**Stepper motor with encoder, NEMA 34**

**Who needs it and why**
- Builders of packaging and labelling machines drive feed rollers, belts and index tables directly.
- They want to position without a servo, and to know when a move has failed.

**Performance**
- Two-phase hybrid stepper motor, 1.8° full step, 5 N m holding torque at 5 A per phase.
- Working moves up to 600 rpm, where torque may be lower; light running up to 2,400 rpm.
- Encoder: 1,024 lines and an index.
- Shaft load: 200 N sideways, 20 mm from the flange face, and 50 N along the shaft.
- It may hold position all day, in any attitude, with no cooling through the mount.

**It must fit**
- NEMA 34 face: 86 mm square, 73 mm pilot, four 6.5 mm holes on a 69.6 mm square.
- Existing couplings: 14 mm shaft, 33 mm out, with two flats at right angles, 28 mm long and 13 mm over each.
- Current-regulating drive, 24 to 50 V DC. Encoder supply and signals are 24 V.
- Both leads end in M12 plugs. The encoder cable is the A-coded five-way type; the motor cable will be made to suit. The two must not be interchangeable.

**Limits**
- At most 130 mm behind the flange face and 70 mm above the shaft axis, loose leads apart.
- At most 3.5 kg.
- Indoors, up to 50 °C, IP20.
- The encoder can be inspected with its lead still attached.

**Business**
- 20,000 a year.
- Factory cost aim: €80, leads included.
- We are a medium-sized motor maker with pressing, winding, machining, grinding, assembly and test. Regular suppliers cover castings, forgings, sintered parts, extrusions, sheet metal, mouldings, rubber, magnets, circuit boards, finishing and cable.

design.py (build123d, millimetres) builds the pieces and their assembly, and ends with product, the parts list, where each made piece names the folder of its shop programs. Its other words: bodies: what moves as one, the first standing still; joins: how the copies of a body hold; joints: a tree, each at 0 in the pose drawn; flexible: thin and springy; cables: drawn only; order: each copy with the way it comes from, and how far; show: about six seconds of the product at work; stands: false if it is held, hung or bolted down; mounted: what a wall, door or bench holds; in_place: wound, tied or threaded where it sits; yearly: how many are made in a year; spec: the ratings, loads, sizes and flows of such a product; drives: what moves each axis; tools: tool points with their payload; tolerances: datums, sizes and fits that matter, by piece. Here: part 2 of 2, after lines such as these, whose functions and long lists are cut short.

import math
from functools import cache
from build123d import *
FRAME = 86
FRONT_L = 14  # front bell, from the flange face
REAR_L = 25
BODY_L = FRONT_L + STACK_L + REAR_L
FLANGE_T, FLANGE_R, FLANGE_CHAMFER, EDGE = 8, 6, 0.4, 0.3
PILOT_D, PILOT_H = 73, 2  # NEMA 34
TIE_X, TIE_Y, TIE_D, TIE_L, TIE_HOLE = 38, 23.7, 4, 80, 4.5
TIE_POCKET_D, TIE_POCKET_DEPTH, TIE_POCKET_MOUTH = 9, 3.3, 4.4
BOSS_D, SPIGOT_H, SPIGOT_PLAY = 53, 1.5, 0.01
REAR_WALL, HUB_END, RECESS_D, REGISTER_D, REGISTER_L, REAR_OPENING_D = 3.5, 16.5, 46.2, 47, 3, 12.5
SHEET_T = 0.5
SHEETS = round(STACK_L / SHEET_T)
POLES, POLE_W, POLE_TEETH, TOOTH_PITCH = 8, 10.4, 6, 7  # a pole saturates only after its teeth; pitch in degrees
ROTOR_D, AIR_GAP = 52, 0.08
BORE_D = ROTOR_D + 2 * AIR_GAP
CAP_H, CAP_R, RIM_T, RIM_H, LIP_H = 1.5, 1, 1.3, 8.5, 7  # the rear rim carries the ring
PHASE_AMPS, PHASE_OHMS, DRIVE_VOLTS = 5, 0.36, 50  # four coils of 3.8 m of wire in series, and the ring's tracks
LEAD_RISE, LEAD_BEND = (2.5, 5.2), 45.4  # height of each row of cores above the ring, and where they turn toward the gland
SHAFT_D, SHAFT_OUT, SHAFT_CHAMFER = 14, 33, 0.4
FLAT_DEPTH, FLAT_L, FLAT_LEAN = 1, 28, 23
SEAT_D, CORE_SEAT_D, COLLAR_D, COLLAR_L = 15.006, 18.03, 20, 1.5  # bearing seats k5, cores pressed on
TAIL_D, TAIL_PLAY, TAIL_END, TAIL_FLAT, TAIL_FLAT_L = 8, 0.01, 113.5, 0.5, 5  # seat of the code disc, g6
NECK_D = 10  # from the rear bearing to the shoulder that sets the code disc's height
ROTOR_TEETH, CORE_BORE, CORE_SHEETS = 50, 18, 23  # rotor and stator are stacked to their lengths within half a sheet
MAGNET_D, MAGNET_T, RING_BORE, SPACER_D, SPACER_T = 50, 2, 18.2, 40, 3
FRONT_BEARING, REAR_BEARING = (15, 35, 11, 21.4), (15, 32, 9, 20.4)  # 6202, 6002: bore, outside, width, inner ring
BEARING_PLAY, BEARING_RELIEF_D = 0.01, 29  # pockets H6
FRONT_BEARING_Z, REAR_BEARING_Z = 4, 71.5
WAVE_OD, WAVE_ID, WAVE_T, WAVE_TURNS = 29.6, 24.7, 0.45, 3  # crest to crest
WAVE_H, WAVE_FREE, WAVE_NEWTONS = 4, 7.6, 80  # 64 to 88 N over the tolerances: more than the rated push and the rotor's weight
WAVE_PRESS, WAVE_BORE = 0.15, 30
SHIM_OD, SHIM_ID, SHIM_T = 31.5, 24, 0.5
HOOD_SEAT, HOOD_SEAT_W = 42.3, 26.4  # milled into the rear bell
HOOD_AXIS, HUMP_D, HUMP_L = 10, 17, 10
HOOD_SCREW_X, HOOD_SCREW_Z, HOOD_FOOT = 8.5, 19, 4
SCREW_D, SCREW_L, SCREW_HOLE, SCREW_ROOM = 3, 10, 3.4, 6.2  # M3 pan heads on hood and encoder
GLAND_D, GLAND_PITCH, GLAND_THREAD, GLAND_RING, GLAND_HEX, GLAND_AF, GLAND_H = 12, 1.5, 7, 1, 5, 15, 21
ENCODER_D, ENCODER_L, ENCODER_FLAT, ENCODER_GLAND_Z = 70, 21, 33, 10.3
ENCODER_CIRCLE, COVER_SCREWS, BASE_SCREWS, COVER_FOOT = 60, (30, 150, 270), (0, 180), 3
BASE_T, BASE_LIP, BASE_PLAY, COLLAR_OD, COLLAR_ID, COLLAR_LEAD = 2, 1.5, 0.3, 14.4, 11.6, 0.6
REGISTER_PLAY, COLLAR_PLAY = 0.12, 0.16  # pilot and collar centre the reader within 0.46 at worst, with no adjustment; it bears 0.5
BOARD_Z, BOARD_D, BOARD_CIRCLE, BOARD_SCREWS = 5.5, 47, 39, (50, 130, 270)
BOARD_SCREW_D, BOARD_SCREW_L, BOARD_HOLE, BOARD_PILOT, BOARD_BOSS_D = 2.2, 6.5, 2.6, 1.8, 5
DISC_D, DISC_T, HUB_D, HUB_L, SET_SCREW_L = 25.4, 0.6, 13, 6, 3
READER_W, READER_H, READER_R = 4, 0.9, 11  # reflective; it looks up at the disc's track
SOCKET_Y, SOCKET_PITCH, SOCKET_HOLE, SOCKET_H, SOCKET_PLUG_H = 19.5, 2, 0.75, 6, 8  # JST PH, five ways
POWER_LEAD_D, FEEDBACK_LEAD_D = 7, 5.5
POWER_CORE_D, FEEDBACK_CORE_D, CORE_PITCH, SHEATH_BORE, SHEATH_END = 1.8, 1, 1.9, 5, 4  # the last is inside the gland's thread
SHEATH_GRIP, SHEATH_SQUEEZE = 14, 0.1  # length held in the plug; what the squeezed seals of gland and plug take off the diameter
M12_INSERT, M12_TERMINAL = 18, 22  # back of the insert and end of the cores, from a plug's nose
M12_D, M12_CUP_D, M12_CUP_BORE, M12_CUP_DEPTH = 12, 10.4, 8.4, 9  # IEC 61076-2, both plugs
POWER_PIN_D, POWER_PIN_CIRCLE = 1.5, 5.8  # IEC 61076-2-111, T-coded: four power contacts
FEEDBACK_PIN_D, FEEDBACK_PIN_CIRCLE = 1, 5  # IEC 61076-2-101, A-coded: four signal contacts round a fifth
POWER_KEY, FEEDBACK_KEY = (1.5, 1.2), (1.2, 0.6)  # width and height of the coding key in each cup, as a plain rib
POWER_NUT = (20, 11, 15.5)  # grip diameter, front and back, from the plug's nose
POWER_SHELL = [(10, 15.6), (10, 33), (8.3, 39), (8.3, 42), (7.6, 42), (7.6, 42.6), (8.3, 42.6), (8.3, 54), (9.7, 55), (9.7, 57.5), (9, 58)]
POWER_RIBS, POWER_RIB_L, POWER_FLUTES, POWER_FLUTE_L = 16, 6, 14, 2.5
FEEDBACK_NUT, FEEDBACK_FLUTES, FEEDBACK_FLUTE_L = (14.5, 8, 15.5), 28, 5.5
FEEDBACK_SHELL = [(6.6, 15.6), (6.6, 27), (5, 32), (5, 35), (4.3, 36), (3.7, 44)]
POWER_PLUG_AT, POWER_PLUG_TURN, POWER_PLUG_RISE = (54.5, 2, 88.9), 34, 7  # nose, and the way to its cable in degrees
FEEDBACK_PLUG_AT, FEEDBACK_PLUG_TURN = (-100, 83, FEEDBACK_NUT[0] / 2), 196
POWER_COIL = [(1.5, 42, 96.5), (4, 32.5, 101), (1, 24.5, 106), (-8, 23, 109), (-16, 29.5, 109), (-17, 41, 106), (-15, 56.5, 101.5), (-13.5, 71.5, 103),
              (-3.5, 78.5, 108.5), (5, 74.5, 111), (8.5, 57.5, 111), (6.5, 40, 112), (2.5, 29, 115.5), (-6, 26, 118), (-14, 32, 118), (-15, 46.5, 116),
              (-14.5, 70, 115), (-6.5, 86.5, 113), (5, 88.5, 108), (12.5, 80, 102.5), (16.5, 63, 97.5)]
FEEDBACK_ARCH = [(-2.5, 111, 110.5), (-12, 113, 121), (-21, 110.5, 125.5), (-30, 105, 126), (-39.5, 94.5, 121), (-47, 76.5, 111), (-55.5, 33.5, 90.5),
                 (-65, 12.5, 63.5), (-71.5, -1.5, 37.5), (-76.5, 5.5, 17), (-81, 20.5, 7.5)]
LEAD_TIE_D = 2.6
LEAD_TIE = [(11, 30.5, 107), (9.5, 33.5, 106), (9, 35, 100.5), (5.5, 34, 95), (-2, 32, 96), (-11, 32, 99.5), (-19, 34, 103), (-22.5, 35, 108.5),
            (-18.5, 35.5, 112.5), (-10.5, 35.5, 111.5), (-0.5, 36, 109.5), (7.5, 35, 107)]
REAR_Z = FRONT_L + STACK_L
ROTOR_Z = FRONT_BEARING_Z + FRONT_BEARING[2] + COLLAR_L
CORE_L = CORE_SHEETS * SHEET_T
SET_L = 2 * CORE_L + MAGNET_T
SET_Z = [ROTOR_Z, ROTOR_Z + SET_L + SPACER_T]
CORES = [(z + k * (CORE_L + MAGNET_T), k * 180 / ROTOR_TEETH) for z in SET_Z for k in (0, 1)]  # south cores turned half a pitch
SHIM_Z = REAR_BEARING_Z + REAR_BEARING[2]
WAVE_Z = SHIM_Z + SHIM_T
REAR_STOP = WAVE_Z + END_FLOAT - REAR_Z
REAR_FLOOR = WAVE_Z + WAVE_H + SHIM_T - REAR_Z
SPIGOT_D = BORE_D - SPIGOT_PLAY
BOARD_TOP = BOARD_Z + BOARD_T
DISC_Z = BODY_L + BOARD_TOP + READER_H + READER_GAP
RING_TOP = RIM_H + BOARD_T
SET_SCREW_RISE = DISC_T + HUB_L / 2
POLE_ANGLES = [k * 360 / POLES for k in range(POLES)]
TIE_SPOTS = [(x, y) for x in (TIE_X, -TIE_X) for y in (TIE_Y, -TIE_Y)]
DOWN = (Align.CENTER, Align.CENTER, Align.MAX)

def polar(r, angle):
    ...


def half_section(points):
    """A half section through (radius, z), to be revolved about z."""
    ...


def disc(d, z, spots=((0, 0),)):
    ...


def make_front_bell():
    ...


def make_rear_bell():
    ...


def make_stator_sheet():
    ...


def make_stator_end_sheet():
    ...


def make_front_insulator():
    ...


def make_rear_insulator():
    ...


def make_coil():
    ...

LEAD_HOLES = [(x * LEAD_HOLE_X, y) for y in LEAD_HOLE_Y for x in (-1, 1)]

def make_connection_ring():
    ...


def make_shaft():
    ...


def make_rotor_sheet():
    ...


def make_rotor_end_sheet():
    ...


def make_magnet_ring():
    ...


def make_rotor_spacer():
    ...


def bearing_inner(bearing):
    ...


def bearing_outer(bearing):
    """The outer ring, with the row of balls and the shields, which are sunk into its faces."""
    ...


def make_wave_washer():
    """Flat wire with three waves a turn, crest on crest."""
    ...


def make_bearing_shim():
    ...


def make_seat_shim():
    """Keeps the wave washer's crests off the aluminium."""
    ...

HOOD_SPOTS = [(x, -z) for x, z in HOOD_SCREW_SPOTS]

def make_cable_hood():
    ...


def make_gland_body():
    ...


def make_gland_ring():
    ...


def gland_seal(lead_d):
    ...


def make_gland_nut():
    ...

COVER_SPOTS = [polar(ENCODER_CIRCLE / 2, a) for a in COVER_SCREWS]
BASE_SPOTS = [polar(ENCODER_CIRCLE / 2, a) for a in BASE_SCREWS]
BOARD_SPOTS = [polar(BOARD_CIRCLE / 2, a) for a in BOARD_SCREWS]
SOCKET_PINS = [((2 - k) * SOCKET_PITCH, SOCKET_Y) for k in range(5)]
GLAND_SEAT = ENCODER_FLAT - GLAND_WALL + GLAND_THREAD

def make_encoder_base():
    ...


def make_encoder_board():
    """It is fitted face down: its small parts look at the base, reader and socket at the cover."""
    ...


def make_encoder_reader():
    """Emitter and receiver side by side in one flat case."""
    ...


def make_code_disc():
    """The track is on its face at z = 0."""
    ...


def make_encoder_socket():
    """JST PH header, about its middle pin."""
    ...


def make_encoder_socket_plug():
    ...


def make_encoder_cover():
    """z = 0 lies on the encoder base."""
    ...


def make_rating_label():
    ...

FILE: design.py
# ======================================================================== plugs, tie and screws
POWER_PINS = [polar(POWER_PIN_CIRCLE / 2, 45 + 90 * k) for k in range(4)]
FEEDBACK_PINS = [(0, 0)] + [polar(FEEDBACK_PIN_CIRCLE / 2, 45 + 90 * k) for k in range(4)]


def plug_body(shell, lead_d, pins, pin_d, key, room_end, ribs=0):
    """The cup round the pins and the shell behind the nut, with a room in which the cores spread to their terminals; the nose is z = 0."""
    cup, (r, start), end, (key_w, key_h) = M12_CUP_D / 2, shell[0], shell[-1][1], key
    with BuildPart() as body:
        nose = [(0, M12_CUP_DEPTH), (M12_CUP_BORE / 2, M12_CUP_DEPTH), (M12_CUP_BORE / 2, 0), (cup - EDGE, 0), (cup, EDGE), (cup, start)]
        revolve(half_section(nose + shell + [(lead_d / 2, end), (lead_d / 2, room_end), (M12_CUP_BORE / 2, room_end), (M12_CUP_BORE / 2, M12_INSERT), (0, M12_INSERT)]), Axis.Z)
        extrude(disc(pin_d, 0, pins), amount=M12_INSERT, mode=Mode.SUBTRACT)
        with Locations((0, M12_CUP_BORE / 2 - key_h, 1)):  # key
            Box(key_w, key_h + EDGE, M12_CUP_DEPTH, align=(Align.CENTER, Align.MIN, Align.MIN))
        if ribs:
            with BuildSketch(Plane.XY.offset(start)), PolarLocations(r + 0.6, ribs):
                Circle(1.4)
            extrude(amount=POWER_RIB_L, mode=Mode.SUBTRACT)
    return body.part


def make_power_plug_body():
    return plug_body(POWER_SHELL, POWER_LEAD_D - SHEATH_SQUEEZE, POWER_PINS, POWER_PIN_D, POWER_KEY, POWER_SHELL[-1][1] - SHEATH_GRIP, POWER_RIBS)


def make_feedback_plug_body():
    return plug_body(FEEDBACK_SHELL, FEEDBACK_LEAD_D, FEEDBACK_PINS, FEEDBACK_PIN_D, FEEDBACK_KEY, M12_TERMINAL)


def plug_nut(sizes, flutes, flute_l):
    """The coupling nut: M12 x 1 thread, and a fluted grip with two spanner flats."""
    d, front, back = sizes
    r, bore = M12_D / 2, M12_CUP_D / 2 + 0.05
    with BuildPart() as nut:
        revolve(half_section([(bore, 1), (r - 0.5, 1), (r, 1.5), (r, front), (d / 2 - 0.4, front), (d / 2, front + 0.4), (d / 2, back), (bore, back)]), Axis.Z)
        with BuildSketch(Plane.XY.offset(front)), PolarLocations(d / 2 + 0.7 * d / flutes, flutes):
            Circle(1.1 * d / flutes)
        extrude(amount=flute_l, mode=Mode.SUBTRACT)
        with BuildSketch(Plane.XY.offset(front)):
            with GridLocations(0, d, 1, 2):
                Rectangle(d, d / 10)
        extrude(amount=back - front, mode=Mode.SUBTRACT)
    return nut.part


def plug_pin(d):
    with BuildPart() as pin:
        extrude(disc(d, 2), amount=M12_TERMINAL - 2.5)
        fillet(pin.faces().sort_by(Axis.Z)[0].edges(), 0.4 * d)
    return pin.part


@cache
def power_lead_path():
    """Straight through the gland, twice round above the motor, and straight into the plug."""
    inside, mouth = ((GLANDS[0] * Pos(0, 0, z)).position for z in (-SHEATH_END, GLAND_H))
    back, end = ((POWER_PLUG * Pos(0, 0, POWER_SHELL[-1][1] - z)).position for z in (0, SHEATH_GRIP))
    with BuildLine() as path:
        first, last = Line(inside, mouth), Line(back, end)
        Spline(mouth, *POWER_COIL, back, tangents=(first % 1, last % 0), tangent_scalars=(1, 1))
    return path.wire()


def make_power_lead():
    """The sheath, as it lies; its four cores are among the cables."""
    path = power_lead_path()
    ends = [Plane(path @ t, z_dir=path % t) for t in (0, 1)]
    skins = [Shell.sweep(Wire.make_circle(d / 2, ends[0]), path) for d in (POWER_LEAD_D, SHEATH_BORE)]
    rims = [Face(Wire.make_circle(POWER_LEAD_D / 2, end), [Wire.make_circle(SHEATH_BORE / 2, end)]) for end in ends]
    with BuildPart() as sheath:
        add(Solid(Shell([face for skin in skins for face in skin.faces()] + rims)))
    return sheath.part


def make_lead_tie():
    """Wound once round the coiled lead, with its end standing out."""
    with BuildPart() as tie:
        with BuildLine():
            path = Spline(*LEAD_TIE)
        with BuildSketch(Plane(path @ 0, z_dir=path % 0)):
            Circle(LEAD_TIE_D / 2)
        sweep(path=path)
    return tie.part


def pan_screw(d, length, head_d, head_h, point=0.0):
    """A pan head with a cross recess; its bearing face is z = 0."""
    r, tip = d / 2, point or 0.12 * d
    with BuildPart() as screw:
        with BuildSketch(Plane.XZ):
            with BuildLine():
                Polyline((0.3 * head_d, head_h), (0, head_h), (0, -length), (0.2 if point else r - tip, -length), (r, tip - length), (r, 0), (head_d / 2, 0), (head_d / 2, 0.45 * head_h))
                TangentArc((head_d / 2, 0.45 * head_h), (0.3 * head_d, head_h), tangent=(0, 1))
            make_face()
        revolve(axis=Axis.Z)
        for plane in (Plane.XZ, Plane.YZ):
            with BuildSketch(plane):
                Polygon((-0.28 * head_d, head_h), (-0.07 * head_d, 0.2 * head_h), (0.07 * head_d, 0.2 * head_h), (0.28 * head_d, head_h), align=None)
            extrude(amount=0.13 * d, both=True, mode=Mode.SUBTRACT)
        with Locations((0, 0, head_h)):
            Cone(0.07 * head_d, 0.16 * head_d, 0.8 * head_h, align=DOWN, mode=Mode.SUBTRACT)
    return screw.part


def make_set_screw():
    with BuildPart() as screw:
        Cylinder(SCREW_D / 2, SET_SCREW_L, align=DOWN)
        chamfer(screw.faces().sort_by(Axis.Z)[0].edges(), 0.35)
        with BuildSketch():
            RegularPolygon(0.75, 6, major_radius=False)
        extrude(amount=-1.2, mode=Mode.SUBTRACT)
    return screw.part


# ======================================================================== places
MOTOR = Plane((0, 0, FRAME / 2), (-1, 0, 0), (0, 1, 0)).location
ROTOR = MOTOR * Rot(0, 0, -FLAT_LEAN)
REAR = MOTOR * Pos(0, 0, REAR_Z)
ENCODER = MOTOR * Pos(0, 0, BODY_L)
RING = REAR * Pos(0, 0, RING_TOP)
SOCKET = ENCODER * Pos(0, SOCKET_Y, BOARD_TOP) * Rot(0, 0, 90)
HOOD = REAR * Pos(0, HOOD_SEAT, 0) * Rot(-90, 0, 0)
GLANDS = [HOOD * Pos(0, 0, HOOD_AXIS) * Rot(-90, 0, 0), ENCODER * Pos(0, GLAND_SEAT, ENCODER_GLAND_Z) * Rot(-90, 0, 0)]
POWER_PLUG = Pos(POWER_PLUG_AT) * Rot(0, 0, POWER_PLUG_TURN) * Rot(POWER_PLUG_RISE - 90, 0, 0) * Rot(0, 0, -20)
FEEDBACK_PLUG = Pos(FEEDBACK_PLUG_AT) * Rot(0, 0, FEEDBACK_PLUG_TURN) * Rot(-90, 0, 0) * Rot(0, 0, 90)

if __name__ == "__main__":
    stator_sheet, rotor_sheet, rotor_end_sheet = make_stator_sheet(), make_rotor_sheet(), make_rotor_end_sheet()
    coil, magnet = make_coil(), make_magnet_ring()
    tie_screw, screw, board_screw = pan_screw(TIE_D, TIE_L, 8, 3.1), pan_screw(SCREW_D, SCREW_L, 5.6, 2.4), pan_screw(BOARD_SCREW_D, BOARD_SCREW_L, 4.2, 1.8, 1.8)
    gland_body, gland_ring, gland_nut = make_gland_body(), make_gland_ring(), make_gland_nut()
    power_pin, feedback_pin = plug_pin(POWER_PIN_D), plug_pin(FEEDBACK_PIN_D)
    assembly = Compound(children=[
        MOTOR * make_front_bell(),  # Front bell-1
        REAR * make_rear_bell(),  # Rear bell-1
        *[MOTOR * Pos(0, 0, FRONT_L + k * SHEET_T) * stator_sheet for k in range(SHEETS - 1)],  # Stator sheet
        REAR * Pos(0, 0, -SHEET_T) * make_stator_end_sheet(),  # Stator end sheet-1
        MOTOR * Pos(0, 0, FRONT_L) * Rot(180, 0, 0) * make_front_insulator(),  # Front insulator-1
        REAR * make_rear_insulator(),  # Rear insulator-1
        *[REAR * Rot(0, 0, angle) * coil for angle in POLE_ANGLES],  # Coil
        REAR * Pos(0, 0, RIM_H) * make_connection_ring(),  # Connection ring-1
        *[MOTOR * Pos(x, y, TIE_POCKET_DEPTH) * Rot(180, 0, 25 * k) * tie_screw for k, (x, y) in enumerate(TIE_SPOTS)],  # Tie screw
        ROTOR * make_shaft(),  # Shaft-1
        *[ROTOR * Pos(0, 0, z + k * SHEET_T) * Rot(0, 0, turn) * rotor_sheet for z, turn in CORES for k in range(CORE_SHEETS - 1)],  # Rotor sheet
        *[ROTOR * Pos(0, 0, z + CORE_L - SHEET_T) * Rot(0, 0, turn) * rotor_end_sheet for z, turn in CORES],  # Rotor end sheet
        *[ROTOR * Pos(0, 0, z + CORE_L) * magnet for z in SET_Z],  # Magnet ring
        ROTOR * Pos(0, 0, ROTOR_Z + SET_L) * make_rotor_spacer(),  # Rotor spacer-1
        ROTOR * Pos(0, 0, FRONT_BEARING_Z) * bearing_inner(FRONT_BEARING),  # Front bearing inner ring-1
        MOTOR * Pos(0, 0, FRONT_BEARING_Z) * bearing_outer(FRONT_BEARING),  # Front bearing outer ring-1
        ROTOR * Pos(0, 0, REAR_BEARING_Z) * bearing_inner(REAR_BEARING),  # Rear bearing inner ring-1
        MOTOR * Pos(0, 0, REAR_BEARING_Z) * bearing_outer(REAR_BEARING),  # Rear bearing outer ring-1
        MOTOR * Pos(0, 0, WAVE_Z - WAVE_PRESS) * make_wave_washer(),  # Wave washer-1
        MOTOR * Pos(0, 0, SHIM_Z) * make_bearing_shim(),  # Bearing shim-1
        MOTOR * Pos(0, 0, WAVE_Z + WAVE_H) * make_seat_shim(),  # Seat shim-1
        HOOD * make_cable_hood(),  # Cable hood-1
        *[HOOD * Pos(x, y, HOOD_FOOT) * screw for x, y in HOOD_SPOTS],  # Hood screw, thread lock
        *[place * gland_body for place in GLANDS],  # Gland body
        *[place * gland_ring for place in GLANDS],  # Gland ring
        *[place * gland_nut for place in GLANDS],  # Gland nut
        GLANDS[0] * gland_seal(POWER_LEAD_D - SHEATH_SQUEEZE),  # Power gland seal-1
        GLANDS[1] * gland_seal(FEEDBACK_LEAD_D),  # Feedback gland seal-1
        ENCODER * make_encoder_base(),  # Encoder base-1
        *[ENCODER * Pos(x, y, BASE_T) * screw for x, y in BASE_SPOTS],  # Base screw, thread lock
        ENCODER * Pos(0, 0, BOARD_TOP) * Rot(0, 180, 0) * make_encoder_board(),  # Encoder board-1
        *[ENCODER * Pos(x, y, BOARD_TOP) * board_screw for x, y in BOARD_SPOTS],  # Board screw
        ENCODER * Pos(0, -READER_R, BOARD_TOP) * make_encoder_reader(),  # Encoder reader-1
        SOCKET * make_encoder_socket(),  # Encoder socket-1
        SOCKET * make_encoder_socket_plug(),  # Encoder socket plug-1
        ROTOR * Pos(0, 0, DISC_Z) * make_code_disc(),  # Code disc-1
        ROTOR * Pos(TAIL_D / 2 - TAIL_FLAT + SET_SCREW_L, 0, DISC_Z + SET_SCREW_RISE) * Rot(0, 90, 0) * make_set_screw(),  # Disc set screw, thread lock-1
        ENCODER * Pos(0, 0, BASE_T) * make_encoder_cover(),  # Encoder cover-1
        *[ENCODER * Pos(x, y, BASE_T + COVER_FOOT) * screw for x, y in COVER_SPOTS],  # Cover screw, thread lock
        ENCODER * Pos(0, 0, ENCODER_L) * make_rating_label(),  # Rating label-1
        Location() * make_power_lead(),  # Power lead-1
        POWER_PLUG * make_power_plug_body(),  # Power plug body-1
        POWER_PLUG * plug_nut(POWER_NUT, POWER_FLUTES, POWER_FLUTE_L),  # Power plug nut-1
        *[POWER_PLUG * Pos(x, y) * power_pin for x, y in POWER_PINS],  # Power plug pin
        FEEDBACK_PLUG * make_feedback_plug_body(),  # Feedback plug body-1
        FEEDBACK_PLUG * plug_nut(FEEDBACK_NUT, FEEDBACK_FLUTES, FEEDBACK_FLUTE_L),  # Feedback plug nut-1
        *[FEEDBACK_PLUG * Pos(x, y) * feedback_pin for x, y in FEEDBACK_PINS],  # Feedback plug pin
        Location() * make_lead_tie(),  # Lead tie-1
    ])


# ======================================================================== product
def at(place, *point):
    return [round(v, 3) for v in (place * Pos(*point)).position]


def way(place, *direction):
    return [round(a - b, 3) for a, b in zip(at(place, *direction), at(place, 0, 0, 0))]


def copies(name, count):
    return [f"{name}-{k + 1}" for k in range(count)]


def neighbours(names, how):
    return [[a, b, how] for a, b in zip(names, names[1:])]


def one_by_one(names, side, travel):
    return [{"put": [name], "from": side, "travel": travel} for name in names]


def cable(d, finish, stations, place=Location()):
    """A cable through stations, each a point with its direction."""
    return {"d": d, "finish": finish, "through": [["stator", at(place, *p), way(place, *Vector(direction).normalized())] for p, direction in stations]}


def feedback_lead(colour):
    """Straight through its gland, in an arch down to the table, and straight into its plug."""
    start = [(at(GLANDS[1], 0, 0, z), TOP) for z in (-SHEATH_END, GLAND_H)]
    end = [(at(FEEDBACK_PLUG, 0, 0, z), way(FEEDBACK_PLUG, 0, 0, -1)) for z in (FEEDBACK_SHELL[-1][1], M12_TERMINAL)]
    row = [Vector(p) for p in (start[-1][0], *FEEDBACK_ARCH, end[0][0])]
    arch = [(p, (p - a).normalized() + (b - p).normalized()) for a, p, b in zip(row, row[1:], row[2:])]
    return cable(FEEDBACK_LEAD_D, colour, start + arch + end)


def power_core(k, pin, colour):
    """From its hole in the connection ring, through the notch, round into the gland, and along the sheath to its pin."""
    (x, y), z, low, path = LEAD_HOLES[k], LEAD_RISE[k // 2], 0.4 * POWER_CORE_D, power_lead_path()
    side, up = math.copysign(CORE_PITCH / 2, x), (k // 2 - 0.5) * CORE_PITCH
    bend, level_y = HOOD_SEAT + HOOD_AXIS + up - LEAD_BEND, y + (z - low) / math.tan(math.radians(22.5))
    inside = [((x, y, low), (0, 1, 1)), ((x, level_y, z), (0, 1, 0)), ((x, LEAD_BEND, z), (0, 1, 0)), ((side, LEAD_BEND + bend, z - bend), (0, 0, -1))]
    stations = [(at(RING, *p), way(RING, *direction)) for p, direction in inside]
    for step in range(SHEATH_STATIONS + 1):
        point, ahead = path @ (step / SHEATH_STATIONS), path % (step / SHEATH_STATIONS)
        across = ahead.cross(Vector(TOP)).normalized()
        stations.append((point + across * side + across.cross(ahead) * up, ahead))
    return cable(POWER_CORE_D, colour, [*stations, (at(POWER_PLUG, *POWER_PINS[pin - 1], M12_TERMINAL), way(POWER_PLUG, 0, 0, -1))])


def feedback_core(k, colour):
    """From the plug on the encoder board, over and down into the gland that stands beside it."""
    (x, y), bend, top, (dx, dz) = SOCKET_PINS[k], 3.2 * FEEDBACK_CORE_D, BOARD_TOP + SOCKET_PLUG_H, polar(FEEDBACK_CORE_D, (-18, 54, 270, 126, 198)[k])
    low, drift, across = ENCODER_GLAND_Z + dz, (dx - x) / (5 * bend), lambda share: x + (dx - x) * share
    return cable(FEEDBACK_CORE_D, colour, [
        ((x, y, top - 2), (0, 0, 1)), ((x, y, top), (0, 0, 1)), ((across(0.15), y + bend, top + bend), (drift, 1, 0)),
        ((across(0.5), y + 2 * bend, top), (drift, 0, -1)), ((across(0.5) + drift * (top - low - bend), y + 2 * bend, low + bend), (drift, 0, -1)),
        ((dx, y + 3 * bend, low), (0, 1, 0)), ((dx, GLAND_SEAT - SHEATH_END, low), (0, 1, 0))], ENCODER)


def thread(male, d, pitch, start, end):
    return [{"male": male, "d": d, "pitch": pitch, "from": start, "to": end}]


FRONT, BACK, TOP = [0, -1, 0], [0, 1, 0], [0, 0, 1]
SHEATH_STATIONS = 50
SPIGOT_BAND, TAIL_G6 = [SPIGOT_PLAY - 0.011, SPIGOT_PLAY + 0.008], [TAIL_PLAY - 0.014, TAIL_PLAY - 0.005]
POCKET_H6 = [-BEARING_PLAY, 0.016 - BEARING_PLAY]  # H6 on the bearing's size
SHAFT_LOAD = at(MOTOR, 0, 0, -20)  # where the rated side load acts
STATOR_SHEETS, COILS = [*copies("Stator sheet", SHEETS - 1), "Stator end sheet-1"], copies("Coil", POLES)
PACKS = [[*(f"Rotor sheet-{k * (CORE_SHEETS - 1) + n}" for n in range(1, CORE_SHEETS)), f"Rotor end sheet-{k + 1}"] for k in range(len(CORES))]
ROTOR_SHEETS = [name for pack in PACKS for name in pack]
BETWEEN_PACKS = ["Magnet ring-1", "Rotor spacer-1", "Magnet ring-2"]
POWER_PLUG_PARTS = ["Power plug body-1", "Power plug nut-1", *copies("Power plug pin", len(POWER_PINS))]
FEEDBACK_PLUG_PARTS = ["Feedback plug body-1", "Feedback plug nut-1", *copies("Feedback plug pin", 5)]
GLAND = "black nylon cable gland M12 x 1.5 with sealing ring, for a tapped wall"
POWER_M12 = "circular cable plug M12 T, 4 pins, straight, screw terminals 0.75 to 1.5 mm2, 63 V, 12 A, 85 C"
FEEDBACK_M12 = "circular cable plug M12 A, 5 pins, straight, moulded, screened, 60 V, 4 A"

product = {
    "name": "NEMA 34 hybrid stepper motor with encoder",
    "yearly": 20000,
    "pieces": {
        "Front bell": {"folder": "front_bell", "material": "aluminium A380", "finish": "aluminium"},
        "Rear bell": {"folder": "rear_bell", "material": "aluminium A380", "finish": "black paint", "inside": "aluminium"},
        "Stator sheet": {"folder": "stator_sheet", "material": "electrical steel M400-50A", "finish": "black paint", "inside": "steel"},
        "Stator end sheet": {"folder": "stator_end_sheet", "material": "electrical steel M400-50A", "finish": "black paint", "inside": "steel"},
        # Glass-filled nylon bears the 130 C of insulation class B.
        "Front insulator": {"folder": "front_insulator", "material": "PA6-GF30 V0", "finish": "white plastic"},
        "Rear insulator": {"folder": "rear_insulator", "material": "PA6-GF30 V0", "finish": "white plastic"},
        "Coil": {"folder": "coil", "material": "copper", "finish": "copper"},
        "Connection ring": {"folder": "connection_ring", "material": "FR4", "finish": "green plastic"},
        "Tie screw": {"bought": f"long pan head machine screw DIN 7985 M{TIE_D} x {TIE_L}, cross recess, 8.8, thread lock", "material": "steel", "finish": "zinc steel", "grams": 8.7,
                      "threads": thread(True, TIE_D, 0.7, [0, 0, 0], [0, 0, -TIE_L])},
        "Shaft": {"folder": "shaft", "material": "stainless steel 303", "finish": "stainless steel"},
        "Rotor sheet": {"folder": "rotor_sheet", "material": "electrical steel M400-50A", "finish": "steel"},
        "Rotor end sheet": {"folder": "rotor_end_sheet", "material": "electrical steel M400-50A", "finish": "steel"},
        "Magnet ring": {"bought": f"ring magnet {MAGNET_D} x {RING_BORE} x {MAGNET_T}, magnetised along, neodymium N35SH", "material": "neodymium", "finish": "nickel", "grams": 26},

        "Rotor spacer": {"folder": "rotor_spacer", "material": "aluminium 6061-T6", "finish": "aluminium"},
        # Ordered as 6202-2Z/C3 and 6002-2Z/C3, with the wider radial clearance: the stainless shaft grows more than the inner rings that are pressed on it.
        "Front bearing inner ring": {"bought": "BEARING 6202", "clearance": "C3"},
        "Front bearing outer ring": {"bought": "BEARING 6202", "clearance": "C3"},
        "Rear bearing inner ring": {"bought": "BEARING 6002", "clearance": "C3"},
        "Rear bearing outer ring": {"bought": "BEARING 6002", "clearance": "C3"},
        "Wave washer": {"bought": f"crest-to-crest wave spring washer {WAVE_OD} x {WAVE_ID} x {WAVE_T}, {WAVE_TURNS} turns, free height {WAVE_FREE}, {WAVE_NEWTONS} N at {WAVE_H}",
                        "material": "spring steel", "finish": "bright steel", "grams": 2.2, "flexible": True},
        "Bearing shim": {"bought": f"bearing shim ring {SHIM_ID} x {SHIM_OD} x {SHIM_T}, steel", "material": "spring steel", "finish": "bright steel", "grams": 1.3},
        "Seat shim": {"bought": f"bearing shim ring {SHIM_ID} x {WAVE_OD} x {SHIM_T}, steel", "material": "spring steel", "finish": "bright steel", "grams": 0.9},
        "Cable hood": {"folder": "cable_hood", "material": "PBT-GF30 V0", "finish": "black plastic"},
        "Hood screw, thread lock": {"bought": f"ISO7045 M{SCREW_D}x{SCREW_L}", "finish": "zinc steel"},
        "Gland body": {"bought": GLAND, "material": "pa6", "finish": "black plastic", "grams": 2, "threads": thread(True, GLAND_D, GLAND_PITCH, [0, 0, GLAND_RING], [0, 0, -GLAND_THREAD])},
        "Gland ring": {"bought": GLAND, "material": "rubber", "finish": "black rubber", "grams": 0.1},
        "Gland nut": {"bought": GLAND, "material": "pa6", "finish": "black plastic", "grams": 1.3},
        "Power gland seal": {"bought": GLAND, "material": "rubber", "finish": "black rubber", "grams": 0.5},
        "Feedback gland seal": {"bought": GLAND, "material": "rubber", "finish": "black rubber", "grams": 0.7},
        "Encoder base": {"folder": "encoder_base", "material": "PBT-GF30", "finish": "black plastic"},
        "Base screw, thread lock": {"bought": f"ISO7045 M{SCREW_D}x{SCREW_L}", "finish": "zinc steel"},
        "Encoder board": {"folder": "encoder_board", "material": "FR4", "finish": "green plastic"},
        "Board screw": {"bought": f"TAPPING {BOARD_SCREW_D}x{BOARD_SCREW_L}", "finish": "zinc steel"},
        "Encoder reader": {"bought": "optical encoder chip 4 x 4, reflective, 3 channels, 1024 lines, gap 1 to 3, 5 V, 25 mA, 115 C", "material": "epoxy", "finish": "black plastic", "grams": 0.03},
        "Encoder socket": {"bought": "wire-to-board header JST PH, 5 ways, keyed, 2 A", "material": "pa66", "finish": "white plastic", "grams": 0.3},
        "Encoder socket plug": {"bought": "crimp housing JST PH with contacts, 5 ways, keyed, 2 A", "material": "pa66", "finish": "white plastic", "grams": 0.3},
        "Code disc": {"bought": "reflective encoder code disc 25.4 on a hub, bore 8, 1024 lines and index", "material": "aluminium", "finish": "aluminium", "grams": 2,
                      "threads": thread(False, SCREW_D, 0.5, [HUB_D / 2, 0, SET_SCREW_RISE], [TAIL_D / 2, 0, SET_SCREW_RISE])},
        "Disc set screw, thread lock": {"bought": f"ISO4026 M{SCREW_D}x{SET_SCREW_L}"},
        "Encoder cover": {"folder": "encoder_cover", "material": "PBT-GF30", "finish": "black plastic"},
        "Cover screw, thread lock": {"bought": f"ISO7045 M{SCREW_D}x{SCREW_L}", "finish": "zinc steel"},
        "Rating label": {"bought": "self-adhesive polyester label 36 x 24", "material": "PET", "finish": "light grey plastic", "grams": 0.1},
        "Power lead": {"bought": "motor cable 4 x 0.75 mm2, 7 mm, FEP cores, black silicone sheath, 300 V, 12 A, 180 C", "material": "rubber", "finish": "black rubber", "grams": 22},
        "Power plug body": {"bought": POWER_M12, "material": "pa66", "finish": "black plastic", "grams": 12},
        "Power plug nut": {"bought": POWER_M12, "material": "brass, nickel plated", "finish": "nickel", "grams": 11},
        "Power plug pin": {"bought": POWER_M12, "material": "brass, gold plated", "finish": "gold", "grams": 0.3},
        "Feedback plug body": {"bought": FEEDBACK_M12, "material": "TPU", "finish": "black plastic", "grams": 6},
        "Feedback plug nut": {"bought": FEEDBACK_M12, "material": "brass, nickel plated", "finish": "nickel", "grams": 6},
        "Feedback plug pin": {"bought": FEEDBACK_M12, "material": "brass, gold plated", "finish": "gold", "grams": 0.05},
        "Lead tie": {"bought": "soft twist tie 2.6 mm, green", "material": "TPE", "finish": "#1f7a4a plastic", "grams": 0.6},
    },
    "bodies": {
        "stator": ["Front bell-1"],
        "rotor": ["Shaft-1", *ROTOR_SHEETS, *BETWEEN_PACKS, "Front bearing inner ring-1", "Rear bearing inner ring-1", "Code disc-1", "Disc set screw, thread lock-1"],
    },
    "joins": [
        *[join for pack in (STATOR_SHEETS, *PACKS) for join in neighbours(pack, "crimp")],  # the dimples, clinched into each other in the die
        ["Front insulator-1", STATOR_SHEETS[0], "glue"], ["Rear insulator-1", STATOR_SHEETS[-1], "glue"],  # the dip varnish
        *[[name, "Rear insulator-1", "linked"] for name in COILS],  # each is wound round both insulators and set in that varnish
        *[[name, "Connection ring-1", "solder"] for name in COILS],
        *[join for k, ring in enumerate(BETWEEN_PACKS) for join in neighbours([PACKS[k][-1], ring, PACKS[k + 1][0]], "glue")],  # epoxy
        *[[name, "Shaft-1", "press"] for name in ROTOR_SHEETS],
        ["Front bearing inner ring-1", "Shaft-1", "press"], ["Rear bearing inner ring-1", "Shaft-1", "press"],
        ["Encoder reader-1", "Encoder board-1", "solder"], ["Encoder socket-1", "Encoder board-1", "solder"],
        ["Encoder socket plug-1", "Encoder socket-1", "snap"],
        ["Rating label-1", "Encoder cover-1", "glue"],
        ["Power lead-1", "Power gland seal-1", "press"], ["Power plug body-1", "Power lead-1", "press"],
        ["Lead tie-1", "Power lead-1", "tie"],
    ],
    "joints": [{"name": "shaft", "type": "hinge", "on": "stator", "moves": "rotor", "at": at(MOTOR, 0, 0, 0), "axis": FRONT}],
    # The torque is what it holds at rest with 5 A in both phases, and falls with speed; it works below 600 rpm, and runs light up to 2,400.
    "drives": [{"joint": "shaft", "by": [STATOR_SHEETS[SHEETS // 4], PACKS[1][0]], "rated": 5, "peak": 5, "speed": 3600, "brake": False}],
    "tools": [{"on": "Shaft-1", "at": SHAFT_LOAD, "payload_kg": 20}],
    # Motor rail: an outside stepper drive, 24 to 50 V, regulates 5 A rms, 7.1 A peak, in each phase; its fuse guards this rail and its stop circuit cuts it. There is no brake.
    #   Black lead, 4 x 0.75 mm2: M12 pins 1 and 2 are phase A, 3 and 4 phase B; its cores are soldered to the connection ring.
    #   Its plug is T-coded, 12 A a contact, and goes into the T-coded socket of the drive's motor cable.
    # Encoder rail: 24 V, 0.1 A from the same drive; a step-down converter on the encoder board makes 5 V, 25 mA of it for the reader,
    #   whose outputs a line driver on the board raises to 24 V.
    #   Grey lead, screened, 5 x 0.25 mm2: M12 pins 1 ground, 2 supply, 3 to 5 the channels A, B and index to the drive's encoder input;
    #   the screen lies on the plug's nut.
    # The grey lead's plug is A-coded, so the two cannot be swapped. A resettable fuse and a suppressor on the supply and on each
    #   output let the encoder outlast the motor rail, should the cables be miswired at the drive.
    "cables": [
        feedback_lead("#9a9ba6 plastic"),
        *[power_core(k, pin, f"{colour} plastic") for k, (pin, colour) in enumerate(((1, "brown"), (4, "black"), (3, "blue"), (2, "white")))],
        *[feedback_core(k, f"{colour} plastic") for k, colour in enumerate(("brown", "white", "blue", "black", "grey"))],
    ],
    "order": [
        # The dies deliver each pack interlocked, with its teeth in line.
        *[{"group": name, "steps": [{"put": pack[-1:]}, *one_by_one(pack[-2::-1], FRONT, 2)]}
          for name, pack in zip(("stack", "core 1", "core 2", "core 3", "core 4"), (STATOR_SHEETS, *PACKS))],
        # A fixture sets the cores' teeth half a pitch apart. The rim is ground between the shaft's centres before the bearings go on,
        # and the magnets are magnetised in the closed motor.
        {"group": "rotor", "steps": [
            {"put": ["Shaft-1"]},
            *one_by_one(["@core 1", "Magnet ring-1", "@core 2", "Rotor spacer-1", "@core 3", "Magnet ring-2", "@core 4"], BACK, 100),
            {"put": ["Front bearing inner ring-1", "Front bearing outer ring-1"], "from": FRONT, "travel": 50},
            {"put": ["Rear bearing inner ring-1", "Rear bearing outer ring-1"], "from": BACK, "travel": 45},
        ]},
        # The power lead is made up in its hood on the bench, and its cores are then soldered to the connection ring.
        # So the hood goes along with the stator, and slides on its seat into the rear bell.
        {"group": "hood", "steps": [
            {"put": ["Cable hood-1"]},
            {"put": ["Gland body-1", "Gland ring-1", "Power gland seal-1", "Gland nut-1"], "from": FRONT, "travel": 10},
            {"put": ["Power lead-1"], "in_place": "threaded"},
            {"put": POWER_PLUG_PARTS, "from": way(POWER_PLUG, 0, 0, -1), "travel": 20},
        ]},
        {"group": "wound stator", "steps": [
            {"put": ["@stack"]},
            {"put": ["Front insulator-1"], "from": FRONT, "travel": 31},
            {"put": ["Rear insulator-1"], "from": BACK, "travel": 31},
            {"put": COILS, "in_place": "wound"},
            {"put": ["Connection ring-1"], "from": BACK, "travel": 10},
            {"put": ["@hood"], "from": TOP, "travel": 15},
        ]},
        {"put": ["Rear bell-1"]},
        *one_by_one(["Seat shim-1", "Wave washer-1", "Bearing shim-1"], FRONT, 15),
        {"put": ["@wound stator"], "from": FRONT, "travel": 25},
        {"put": copies("Hood screw, thread lock", 2), "from": TOP, "travel": 20},
        {"put": ["@rotor"], "from": FRONT, "travel": 115},
        {"put": ["Front bell-1"], "from": FRONT, "travel": 50},
        {"put": copies("Tie screw", 4), "from": FRONT, "travel": 86},
        # The encoder's lead is made up on the bench too: threaded through its gland, crimped, and gripped by the dome nut while a spanner has room all round.
        {"group": "lead base", "steps": [
            {"put": ["Encoder base-1"]},
            {"put": ["Gland body-2", "Gland ring-2", "Feedback gland seal-1", "Gland nut-2"], "from": TOP, "travel": 10},
        ]},
        {"put": ["@lead base"], "from": BACK, "travel": 22},
        {"put": copies("Base screw, thread lock", 2), "from": BACK, "travel": 15},
        {"group": "reader board", "steps": [
            {"put": ["Encoder board-1"]},
            {"put": ["Encoder reader-1"], "from": BACK, "travel": 5},
            {"put": ["Encoder socket-1"], "from": BACK, "travel": 5},
        ]},
        {"put": ["@reader board"], "from": BACK, "travel": 18},
        {"put": copies("Board screw", 3), "from": BACK, "travel": 15},
        {"put": ["Encoder socket plug-1"], "from": BACK, "travel": 8},
        {"put": ["Code disc-1"], "from": BACK, "travel": 10},
        {"put": ["Disc set screw, thread lock-1"], "from": way(ROTOR, 1, 0, 0), "travel": 5},
        {"put": ["Encoder cover-1"], "from": BACK, "travel": 22},
        {"put": copies("Cover screw, thread lock", 3), "from": BACK, "travel": 28},
        {"put": ["Rating label-1"], "from": BACK, "travel": 5},
        # The grey lead comes with its plug moulded on, which is laid down here; the black one is coiled and tied last.
        {"put": FEEDBACK_PLUG_PARTS, "from": TOP, "travel": 20},
        {"put": ["Lead tie-1"], "in_place": "tied"},
    ],
    "show": [
        *[{"move": {"shaft": 1.8 * k}, "seconds": 0.2} for k in (1, 2, 3, 4)],
        {"move": {"shaft": 90}, "seconds": 0.6},
        {"move": {"shaft": 180}, "seconds": 0.6},
        {"move": {"shaft": 1080}, "seconds": 2},
        {"move": {"shaft": 0}, "seconds": 2},
    ],
    "stands": False,
    "mounted": ["Front bell-1"],
    # Air gap: spigot 0.015, pocket 0.014 and its position 0.007, positions of bearing seat, core seat and rim 0.005 each, and 0.010 when hot take 0.061 of its 0.08.
    # End float and reader's gap: the stack is within half a sheet, and each turned length in the chain within 0.05.
    "tolerances": {
        "Front bell": {"general": "ISO 2768-mK", "datums": [[0, FRAME / 2 - 2, FRONT_L], [SPIGOT_D / 2, 0, FRONT_L + 0.5]], "features": [
            {"at": [SPIGOT_D / 2, 0, FRONT_L + 0.5], "size": SPIGOT_BAND},
            {"at": [(FRONT_BEARING[1] + BEARING_PLAY) / 2, 0, FRONT_L - 4], "size": POCKET_H6, "position": 0.014, "ra": 0.8},
            {"at": [FRONT_BEARING[1] / 2 - 1, 0, FRONT_BEARING_Z], "place": 0.03},
            {"at": [PILOT_D / 2, 0, -1], "size": "h8", "position": 0.05}]},
        "Rear bell": {"general": "ISO 2768-mK", "datums": [[0, 1.5 - FRAME / 2, 0], [SPIGOT_D / 2, 0, -0.5]], "features": [
            {"at": [SPIGOT_D / 2, 0, -0.5], "size": SPIGOT_BAND},
            {"at": [(REAR_BEARING[1] + BEARING_PLAY) / 2, 0, 4], "size": POCKET_H6, "position": 0.014, "ra": 0.8},
            {"at": [WAVE_BORE / 2 + 0.5, 0, REAR_STOP], "place": 0.03},
            {"at": [WAVE_BORE / 2 - 1, 0, REAR_FLOOR], "place": 0.03},
            {"at": [0, 4 - FRAME / 2, REAR_L], "place": 0.05},
            {"at": [REGISTER_D / 2, 0, REAR_L - 1.5], "size": "H8", "position": 0.05}]},
        "Shaft": {"general": "ISO 2768-mK",
                  "datums": [[COLLAR_D / 2 - 1, 0, ROTOR_Z - COLLAR_L], [SEAT_D / 2, 0, FRONT_BEARING_Z + 4], [SEAT_D / 2, 0, REAR_BEARING_Z + 4]], "features": [
            {"at": [-SHAFT_D / 2, 0, -10], "size": "h6", "position": 0.02, "ra": 0.8},
            *[{"at": [SEAT_D / 2, 0, z + 4], "size": "js5", "position": 0.01, "ra": 0.4} for z in (FRONT_BEARING_Z, REAR_BEARING_Z)],
            {"at": [CORE_SEAT_D / 2, 0, ROTOR_Z + CORE_L], "size": "js5", "position": 0.01},
            {"at": [-(TAIL_D - TAIL_PLAY) / 2, 0, DISC_Z + SET_SCREW_RISE], "size": TAIL_G6, "position": 0.02, "ra": 0.8},
            *[{"at": [r, 0, z], "place": 0.05} for r, z in ((SEAT_D / 2 + 0.5, REAR_BEARING_Z), (NECK_D / 2 - 0.5, DISC_Z))]]},
        **{name: {"general": "ISO 2768-mK", "features": [{"at": [*polar(BORE_D / 2, TOOTH_PITCH / 2), SHEET_T / 2], "size": "H6"}]}
           for name in ("Stator sheet", "Stator end sheet")},
        **{name: {"general": "ISO 2768-mK", "datums": [[ROTOR_D / 2 - 3, 0, 0], [CORE_BORE / 2, 0, SHEET_T / 2]], "features": [
            {"at": [CORE_BORE / 2, 0, SHEET_T / 2], "size": "H6"}, {"at": [ROTOR_D / 2, 0, SHEET_T / 2], "size": "h6", "position": 0.01}]}
           for name in ("Rotor sheet", "Rotor end sheet")},
        "Encoder base": {"general": "ISO 2768-mK", "datums": [[0, 2 - ENCODER_D / 2, 0], [(REGISTER_D - REGISTER_PLAY) / 2, 0, -1]], "features": [
            {"at": [(REGISTER_D - REGISTER_PLAY) / 2, 0, -1], "size": [-REGISTER_PLAY, REGISTER_PLAY]},
            {"at": [COLLAR_OD / 2, 0, BOARD_TOP - 0.5], "size": [-0.08, 0.08], "position": 0.14},
            {"at": [*polar(BOARD_CIRCLE / 2 + BOARD_BOSS_D / 3, BOARD_SCREWS[0]), BOARD_Z], "place": 0.1}]},
    },
    "spec": {  # the mass is an estimate: 2.85 kg for the bare motor, and the rest for encoder and leads; the watts are the copper loss at rest
        "grams": 3000, "volts": DRIVE_VOLTS, "watts": 2 * PHASE_AMPS ** 2 * PHASE_OHMS, "ip": 20, "ambient": 50, "rpm": 2400,
        "mates": [["Front bell-1", "NEMA 34"]],
        "loads": [
            {"on": "Shaft-1", "newtons": 200, "way": [0, 0, -1], "at": SHAFT_LOAD},
            {"on": "Shaft-1", "newtons": 50, "way": BACK, "at": at(MOTOR, 0, 0, -SHAFT_OUT)},
            {"joint": "shaft", "newton_metres": 5},
        ],
    },
}
